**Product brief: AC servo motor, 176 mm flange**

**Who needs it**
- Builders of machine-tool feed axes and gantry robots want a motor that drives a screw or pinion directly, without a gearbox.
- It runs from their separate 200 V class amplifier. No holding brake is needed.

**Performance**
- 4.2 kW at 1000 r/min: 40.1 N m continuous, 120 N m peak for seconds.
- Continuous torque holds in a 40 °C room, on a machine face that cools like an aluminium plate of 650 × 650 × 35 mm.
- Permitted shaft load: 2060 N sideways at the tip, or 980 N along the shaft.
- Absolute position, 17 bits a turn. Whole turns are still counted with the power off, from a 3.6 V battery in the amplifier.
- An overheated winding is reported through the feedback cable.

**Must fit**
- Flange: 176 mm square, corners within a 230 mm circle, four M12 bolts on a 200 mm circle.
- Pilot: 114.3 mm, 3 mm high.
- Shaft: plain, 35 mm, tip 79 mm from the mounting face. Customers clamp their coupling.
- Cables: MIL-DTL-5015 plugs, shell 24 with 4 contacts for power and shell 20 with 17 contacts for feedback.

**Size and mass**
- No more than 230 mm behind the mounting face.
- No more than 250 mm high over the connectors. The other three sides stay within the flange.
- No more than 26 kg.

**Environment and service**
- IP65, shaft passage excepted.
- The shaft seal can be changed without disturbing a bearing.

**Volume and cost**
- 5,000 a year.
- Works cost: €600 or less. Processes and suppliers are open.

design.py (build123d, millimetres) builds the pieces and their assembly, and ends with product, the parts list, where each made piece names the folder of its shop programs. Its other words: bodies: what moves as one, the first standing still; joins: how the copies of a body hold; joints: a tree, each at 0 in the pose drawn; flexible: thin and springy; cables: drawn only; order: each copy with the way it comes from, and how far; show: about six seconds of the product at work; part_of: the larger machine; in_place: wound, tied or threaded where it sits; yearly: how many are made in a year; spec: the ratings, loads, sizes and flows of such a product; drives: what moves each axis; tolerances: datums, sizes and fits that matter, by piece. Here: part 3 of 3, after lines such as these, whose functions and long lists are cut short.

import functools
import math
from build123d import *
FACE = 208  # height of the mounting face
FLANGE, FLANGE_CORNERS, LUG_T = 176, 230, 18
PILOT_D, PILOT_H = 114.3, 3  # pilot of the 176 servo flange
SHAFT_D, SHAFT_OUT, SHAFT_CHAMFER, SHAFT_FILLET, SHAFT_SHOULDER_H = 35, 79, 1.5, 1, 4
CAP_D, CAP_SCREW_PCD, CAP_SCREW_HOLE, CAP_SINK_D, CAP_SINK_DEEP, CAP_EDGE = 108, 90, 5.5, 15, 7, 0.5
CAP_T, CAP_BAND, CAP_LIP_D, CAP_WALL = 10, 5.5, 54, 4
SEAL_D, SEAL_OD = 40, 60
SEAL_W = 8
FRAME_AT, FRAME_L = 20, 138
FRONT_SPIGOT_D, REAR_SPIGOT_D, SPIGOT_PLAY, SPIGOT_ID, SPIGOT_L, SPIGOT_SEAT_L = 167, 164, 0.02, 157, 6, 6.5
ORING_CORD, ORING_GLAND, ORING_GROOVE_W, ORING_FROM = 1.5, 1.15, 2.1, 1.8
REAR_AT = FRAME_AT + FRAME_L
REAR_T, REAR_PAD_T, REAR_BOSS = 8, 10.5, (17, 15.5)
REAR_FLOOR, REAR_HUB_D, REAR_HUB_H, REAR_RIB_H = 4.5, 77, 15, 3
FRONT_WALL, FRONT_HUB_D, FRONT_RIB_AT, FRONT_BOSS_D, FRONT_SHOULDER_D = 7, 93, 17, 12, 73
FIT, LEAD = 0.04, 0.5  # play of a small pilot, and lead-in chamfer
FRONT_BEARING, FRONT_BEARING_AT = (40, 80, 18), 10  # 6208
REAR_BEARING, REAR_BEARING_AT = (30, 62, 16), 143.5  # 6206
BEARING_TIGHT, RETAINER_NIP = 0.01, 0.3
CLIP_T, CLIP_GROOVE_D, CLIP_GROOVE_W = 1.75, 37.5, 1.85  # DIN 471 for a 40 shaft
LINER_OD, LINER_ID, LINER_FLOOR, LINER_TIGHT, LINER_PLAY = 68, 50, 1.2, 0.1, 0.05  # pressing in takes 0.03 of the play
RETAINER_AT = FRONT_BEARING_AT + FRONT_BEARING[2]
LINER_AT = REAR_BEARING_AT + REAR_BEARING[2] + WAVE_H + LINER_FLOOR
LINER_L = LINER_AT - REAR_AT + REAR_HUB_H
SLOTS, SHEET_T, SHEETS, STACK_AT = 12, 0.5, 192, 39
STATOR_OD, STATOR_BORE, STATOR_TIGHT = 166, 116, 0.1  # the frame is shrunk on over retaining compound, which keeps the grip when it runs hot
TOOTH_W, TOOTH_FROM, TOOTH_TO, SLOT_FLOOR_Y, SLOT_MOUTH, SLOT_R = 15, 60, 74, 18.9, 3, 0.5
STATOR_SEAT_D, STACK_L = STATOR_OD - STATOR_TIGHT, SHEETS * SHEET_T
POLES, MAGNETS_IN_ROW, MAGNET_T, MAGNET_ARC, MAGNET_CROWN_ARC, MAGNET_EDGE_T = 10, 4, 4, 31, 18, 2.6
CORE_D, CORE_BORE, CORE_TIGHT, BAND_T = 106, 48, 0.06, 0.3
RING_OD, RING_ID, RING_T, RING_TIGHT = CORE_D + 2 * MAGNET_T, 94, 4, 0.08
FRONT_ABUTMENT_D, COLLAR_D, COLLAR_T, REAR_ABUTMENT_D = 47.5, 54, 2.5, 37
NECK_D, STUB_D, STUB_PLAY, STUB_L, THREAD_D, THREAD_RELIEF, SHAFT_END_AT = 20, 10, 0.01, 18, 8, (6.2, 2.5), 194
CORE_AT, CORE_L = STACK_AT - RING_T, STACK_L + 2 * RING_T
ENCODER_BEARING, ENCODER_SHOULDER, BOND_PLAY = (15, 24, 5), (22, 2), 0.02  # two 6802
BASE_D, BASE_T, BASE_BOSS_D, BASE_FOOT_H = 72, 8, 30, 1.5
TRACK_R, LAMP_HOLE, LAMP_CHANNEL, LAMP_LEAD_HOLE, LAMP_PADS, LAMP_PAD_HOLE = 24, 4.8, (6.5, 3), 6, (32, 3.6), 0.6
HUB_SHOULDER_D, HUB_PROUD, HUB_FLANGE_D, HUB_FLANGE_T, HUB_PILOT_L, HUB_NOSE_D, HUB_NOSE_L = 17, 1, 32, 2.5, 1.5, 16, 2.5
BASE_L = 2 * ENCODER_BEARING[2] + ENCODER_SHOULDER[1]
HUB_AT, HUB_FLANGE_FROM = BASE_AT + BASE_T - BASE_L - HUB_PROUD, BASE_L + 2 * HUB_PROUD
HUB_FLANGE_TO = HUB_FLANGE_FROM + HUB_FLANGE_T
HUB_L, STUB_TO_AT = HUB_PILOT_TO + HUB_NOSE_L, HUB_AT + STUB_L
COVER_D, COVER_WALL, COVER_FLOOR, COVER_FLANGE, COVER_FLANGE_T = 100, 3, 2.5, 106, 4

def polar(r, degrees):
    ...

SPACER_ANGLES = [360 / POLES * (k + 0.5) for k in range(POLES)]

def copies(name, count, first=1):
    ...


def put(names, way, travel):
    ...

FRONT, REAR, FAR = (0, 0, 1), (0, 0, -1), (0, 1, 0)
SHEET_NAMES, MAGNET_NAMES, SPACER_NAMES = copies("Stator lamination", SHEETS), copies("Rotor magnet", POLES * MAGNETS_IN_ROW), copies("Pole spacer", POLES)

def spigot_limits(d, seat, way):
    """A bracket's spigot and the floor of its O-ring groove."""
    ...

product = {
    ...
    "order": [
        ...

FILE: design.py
        # The magnets are bonded unmagnetised; the banded rotor is magnetised in a ten-pole fixture, and balanced.
        {"group": "rotor unit", "steps": [
            {"put": ["Shaft-1"]},
            put("Rotor core-1", FRONT, 230), put("Balance ring-1", FRONT, 125),
            *[put(name, (*polar(1, angle), 0), 10) for name, angle in zip(SPACER_NAMES, SPACER_ANGLES)],
            *[put(name, (*polar(1, 360 / POLES * k), 0), 15) for k, name in enumerate(MAGNET_NAMES)],
            put("Balance ring-2", REAR, 65),
            {"put": ["Magnet band-1"], "in_place": "wound"},
            put("Bearing retainer-1", FRONT, 120),
            put(["Front bearing inner ring-1", "Front bearing outer ring-1"], FRONT, 115),
            put("Circlip-1", FRONT, 95),
            put(["Rear bearing inner ring-1", "Rear bearing outer ring-1"], REAR, 55),
            {"group": "front end", "steps": [{"put": ["Front bracket-1"]}, put("Front O-ring-1", REAR, 15)]},
            put("@front end", FRONT, 115), put(copies("Clamp screw, thread lock", 4), FRONT, 45),  # the bracket goes on at 80 C
            put("Cap O-ring-1", FRONT, 95), put("Seal cap-1", FRONT, 95),
            *[put([f"Screw seal ring-{k}", f"Screw seal lip-{k}"], FRONT, 15) for k in range(1, 5)], put(copies("Retainer screw, thread lock", 4), FRONT, 45)]},
        {"group": "rear end", "steps": [{"put": ["Rear bracket-1"]}, put("Bearing liner-1", FRONT, 30), put("Wave washer-1", FRONT, 30), put("Rear O-ring-1", FRONT, 20)]},
        # The encoder is built and tested on the bench. Its bearings are bonded under 20 N of preload. The hub turns under a microscope while the disc's tracks
        # are centred to 0.003 and bonded; the board is shifted for the best signals, and locked by the rear standoffs.
        {"group": "encoder", "steps": [
            {"put": ["Encoder base-1"]}, put("Encoder lamp-1", FRONT, 15),
            *[put([f"Encoder bearing inner ring-{k}", f"Encoder bearing outer ring-{k}"], way, 10) for k, way in ((1, FRONT), (2, REAR))],
            put("Encoder hub-1", REAR, 20), put("Encoder disc-1", REAR, 10), put("Turn counter magnet-1", REAR, 10), put(copies("Standoff", 3), REAR, 10),
            {"group": "board unit", "steps": [{"put": ["Encoder board-1"]}, put("Photodiode array-1", FRONT, 10), put(["Feedback socket-1", "Sensor socket-1"], REAR, 10), put("Slit plate-1", FRONT, 10)]},
            put("@board unit", REAR, 15), put(copies("Standoff", 3, 4), REAR, 15),
            put("Encoder tether-1", FRONT, 10), put(copies("Tether screw, thread lock", 2), FRONT, 15)]},
        {"group": "cover unit", "steps": [
            {"put": ["Encoder cover-1"]}, put("Feedback gasket-1", FAR, 10),
            put(["Feedback receptacle-1", "Feedback insert-1", *copies("Feedback contact", 17)], FAR, 20), put(copies("Receptacle screw, thread lock", 4, 5), FAR, 30)]},
        {"put": ["Frame-1"]},
        put("@wound stator", FRONT, 145), put("Locking pin-1", FAR, 15), put("Phase lead bush-1", FAR, 15),  # the frame is at 130 C for the stator
        put("@rotor unit", FRONT, 180), put("@rear end", REAR, 55), put("Lead bush-1", REAR, 15),  # the thermistors' plug goes through its hole first
        put(copies("Tie bolt washer", 4), FRONT, 20), put(copies("Tie bolt", 4), FRONT, 175),
        put("Shaft seal-1", FRONT, 90),
        put("Earth terminal-1", FAR, 10), put("Earth washer-1", FAR, 10), put("Earth screw-1", FAR, 20),
        put("Housing gasket-1", FAR, 15), put("Connector housing-1", FAR, 15), put(copies("Housing screw, thread lock", 4), FAR, 35),
        put("Power gasket-1", FAR, 10), put(["Power receptacle-1", "Power insert-1", *copies("Power contact", 4)], FAR, 20), put(copies("Receptacle screw, thread lock", 4), FAR, 30),
        # direct current locks the rotor, and the encoder stores that angle as its zero
        put("@encoder", REAR, 35), put("Hub nut, thread lock-1", REAR, 15), put(copies("Tether screw, thread lock", 2, 3), REAR, 35),
        put("Encoder cap-1", REAR, 25), put(copies("Encoder cap screw, thread lock", 3), REAR, 15), put(["Feedback plug-1", "Sensor plug-1"], REAR, 10),
        put("Cover gasket-1", REAR, 35), put("@cover unit", REAR, 35), put(copies("Cover screw, thread lock", 4), REAR, 50),
        put("Rating plate-1", FAR, 10),
    ],
    "tolerances": {
        "Frame": {"general": "ISO 2768-mK", "datums": [[0, -FLANGE / 2 + 2, FRAME_L], [STATOR_SEAT_D / 2, 0, FRAME_L / 2]],
                  "features": [{"at": [STATOR_SEAT_D / 2, 0, FRAME_L / 2], "size": "JS7"},
                               {"at": [FRONT_SPIGOT_D / 2, 0, FRAME_L - SPIGOT_SEAT_L / 2], "size": "H7", "position": 0.03},
                               {"at": [REAR_SPIGOT_D / 2, 0, SPIGOT_SEAT_L / 2], "size": "H7", "position": 0.03},
                               {"at": [0, -FLANGE / 2 + 2, 0], "place": 0.05}]},
        "Front bracket": {"general": "ISO 2768-mK", "datums": [[FLANGE / 2 - 10, 0, 0], [PILOT_D / 2, 0, PILOT_H / 2]],
                          "features": [{"at": [PILOT_D / 2, 0, PILOT_H / 2], "size": [-0.025, 0]},
                                       {"at": [FRONT_BEARING[1] / 2, 0, -FRONT_BEARING_AT - FRONT_BEARING[2] / 2], "size": [-0.03, 0], "position": 0.04},  # M7
                                       {"at": [CAP_D / 2, 0, 0], "size": "H8", "position": 0.04},
                                       *spigot_limits(FRONT_SPIGOT_D, -FRAME_AT, -1),
                                       {"at": [FLANGE / 2 - 2, 0, -FRAME_AT], "place": 0.05},
                                       *({"at": [r, 0, z], "place": 0.04} for r, z in ((FRONT_SHOULDER_D / 2 + 1, -FRONT_BEARING_AT), (FRONT_BEARING[1] / 2 + 1.5, RETAINER_NIP - RETAINER_AT)))]},
        "Stator lamination": {"general": "ISO 2768-fK", "datums": [[TOOTH_FROM + 5, 0, 0], [*polar(STATOR_OD / 2, 90 / SLOTS), SHEET_T / 2]],
                              "features": [{"at": [*polar(STATOR_OD / 2, 90 / SLOTS), SHEET_T / 2], "size": [-0.06, 0.06]}]},
        "Seal cap": {"general": "ISO 2768-mK", "datums": [[CAP_LIP_D / 2 + 2, 0, 0], [(CAP_D - FIT) / 2, 0, CAP_T - CAP_BAND / 2]],
                     "features": [{"at": [(CAP_D - FIT) / 2, 0, CAP_T - CAP_BAND / 2], "size": "js7"}, {"at": [SEAL_OD / 2, 0, CAP_T - SEAL_W / 2], "size": "H8", "position": 0.04}]},
        "Shaft": {"general": "ISO 2768-mK", "datums": [[FRONT_ABUTMENT_D / 2 - 1, 0, -RETAINER_AT], [FRONT_BEARING[0] / 2, 0, -FRONT_BEARING_AT - FRONT_BEARING[2] / 2]],
                  "features": [{"at": [SHAFT_D / 2, 0, SHAFT_OUT / 2], "size": "js5", "position": 0.02, "ra": 0.8},
                               {"at": [FRONT_BEARING[0] / 2, 0, -FRONT_BEARING_AT - FRONT_BEARING[2] / 2], "size": "js5", "ra": 0.4},
                               {"at": [REAR_BEARING[0] / 2, 0, -REAR_BEARING_AT - REAR_BEARING[2] / 2], "size": "js5", "position": 0.02, "ra": 0.4},
                               {"at": [CORE_BORE / 2, 0, -CORE_AT - CORE_L / 2], "size": "js5"},
                               {"at": [STUB_D / 2, 0, -HUB_AT - STUB_L / 2], "size": "js5", "position": 0.02, "ra": 0.8},
                               {"at": [(CLIP_GROOVE_D + FRONT_BEARING[0]) / 4, 0, CLIP_GROOVE_W - FRONT_BEARING_AT], "place": 0.05},  # the flank that the circlip bears on
                               *({"at": [r - 1, 0, -depth], "place": 0.1} for r, depth in ((REAR_ABUTMENT_D / 2, REAR_BEARING_AT), (NECK_D / 2, HUB_AT)))]},
        "Rotor core": {"general": "ISO 2768-mK", "datums": [[CORE_BORE / 2 + 2, 0, 0], [CORE_BORE / 2, 0, CORE_L / 2]],
                       "features": [{"at": [CORE_BORE / 2, 0, CORE_L / 2], "size": "JS6"}, {"at": [CORE_D / 2, 0, CORE_L / 2], "size": "h8", "position": 0.04},
                                    *({"at": [RING_ID / 2, 0, z], "size": "js6"} for z in (RING_T / 2, CORE_L - RING_T / 2)),
                                    *({"at": [CORE_D / 2 - 2, 0, z], "place": 0.1} for z in (RING_T, CORE_L - RING_T))]},
        "Balance ring": {"general": "ISO 2768-mK", "datums": [[RING_ID / 2 + 2, 0, 0], [RING_ID / 2, 0, RING_T / 2]], "features": [{"at": [RING_ID / 2, 0, RING_T / 2], "size": "JS6"}]},
        "Bearing liner": {"general": "ISO 2768-mK", "datums": [[LINER_ID / 2 + 2, 0, 0], [LINER_OD / 2, 0, LINER_L / 2]],
                          "features": [{"at": [LINER_OD / 2, 0, LINER_L / 2], "size": "js6"}, {"at": [REAR_BEARING[1] / 2, 0, LINER_L / 2], "size": "JS6"}]},
        "Rear bracket": {"general": "ISO 2768-mK", "datums": [[0, FLANGE / 2 - 2, 0], [(REAR_SPIGOT_D - SPIGOT_PLAY) / 2, 0, ORING_FROM / 2]],
                         "features": [{"at": [LINER_OD / 2, 0, REAR_HUB_H / 2], "size": "JS6", "position": 0.03}, *spigot_limits(REAR_SPIGOT_D, 0, 1),
                                      *({"at": [r, 0, z], "place": 0.05} for r, z in ((LINER_ID / 2 + 2, REAR_AT - LINER_AT), (COVER_D / 2 - 2, -REAR_PAD_T)))]},
        "Encoder base": {"general": "ISO 2768-fK", "datums": [[-TRACK_R, 0, -BASE_T], [ENCODER_BEARING[1] / 2, 0, 2 - BASE_T]],
                         "features": [{"at": [ENCODER_BEARING[1] / 2, 0, 2 - BASE_T], "size": "JS6"}, {"at": [ENCODER_BEARING[1] / 2, 0, BASE_L - BASE_T - 2], "size": "JS6", "position": 0.02},
                                      {"at": [ENCODER_SHOULDER[0] / 2 + 0.4, 0, ENCODER_BEARING[2] - BASE_T], "place": 0.03}]},
        "Encoder hub": {"general": "ISO 2768-fK", "datums": [[STUB_D / 2 + 1.3, 0, 0], [STUB_D / 2, 0, -HUB_L / 2]],
                        "features": [{"at": [STUB_D / 2, 0, -HUB_L / 2], "size": "H6"}, {"at": [ENCODER_BEARING[0] / 2, 0, -BASE_L / 2], "size": "js6", "position": 0.02},
                                     *({"at": [r - 0.4, 0, z], "place": 0.03} for r, z in ((HUB_SHOULDER_D / 2, HUB_PROUD - HUB_FLANGE_FROM), (HUB_FLANGE_D / 2, -HUB_FLANGE_TO)))]},
    },
    "show": [{"move": {"shaft": 360}, "seconds": 1.5}, {"move": {"shaft": 180}, "seconds": 1}, {"move": {"shaft": 1620}, "seconds": 2, "steady": True}, {"move": {"shaft": 1440}, "seconds": 1.5}],
    "spec": {
        "size": [FLANGE, 226, FACE + SHAFT_OUT],
        "grams": 23000,
        "volts": 200, "watts": 4200, "ip": 65, "rpm": 1000,
        "ambient": 95,  # the air round the encoder board, at rated load in a room of 40 C
        "mates": [["Front bracket-1", "PCD 200"]],
        "loads": [{"on": "Shaft-1", "newtons": 2060, "way": [1, 0, 0], "at": [0, 0, FACE + SHAFT_OUT]},
                  {"on": "Shaft-1", "newtons": 980, "way": [0, 0, -1], "at": [0, 0, FACE + SHAFT_OUT]},
                  {"joint": "shaft", "newton_metres": 120}],
    },
}
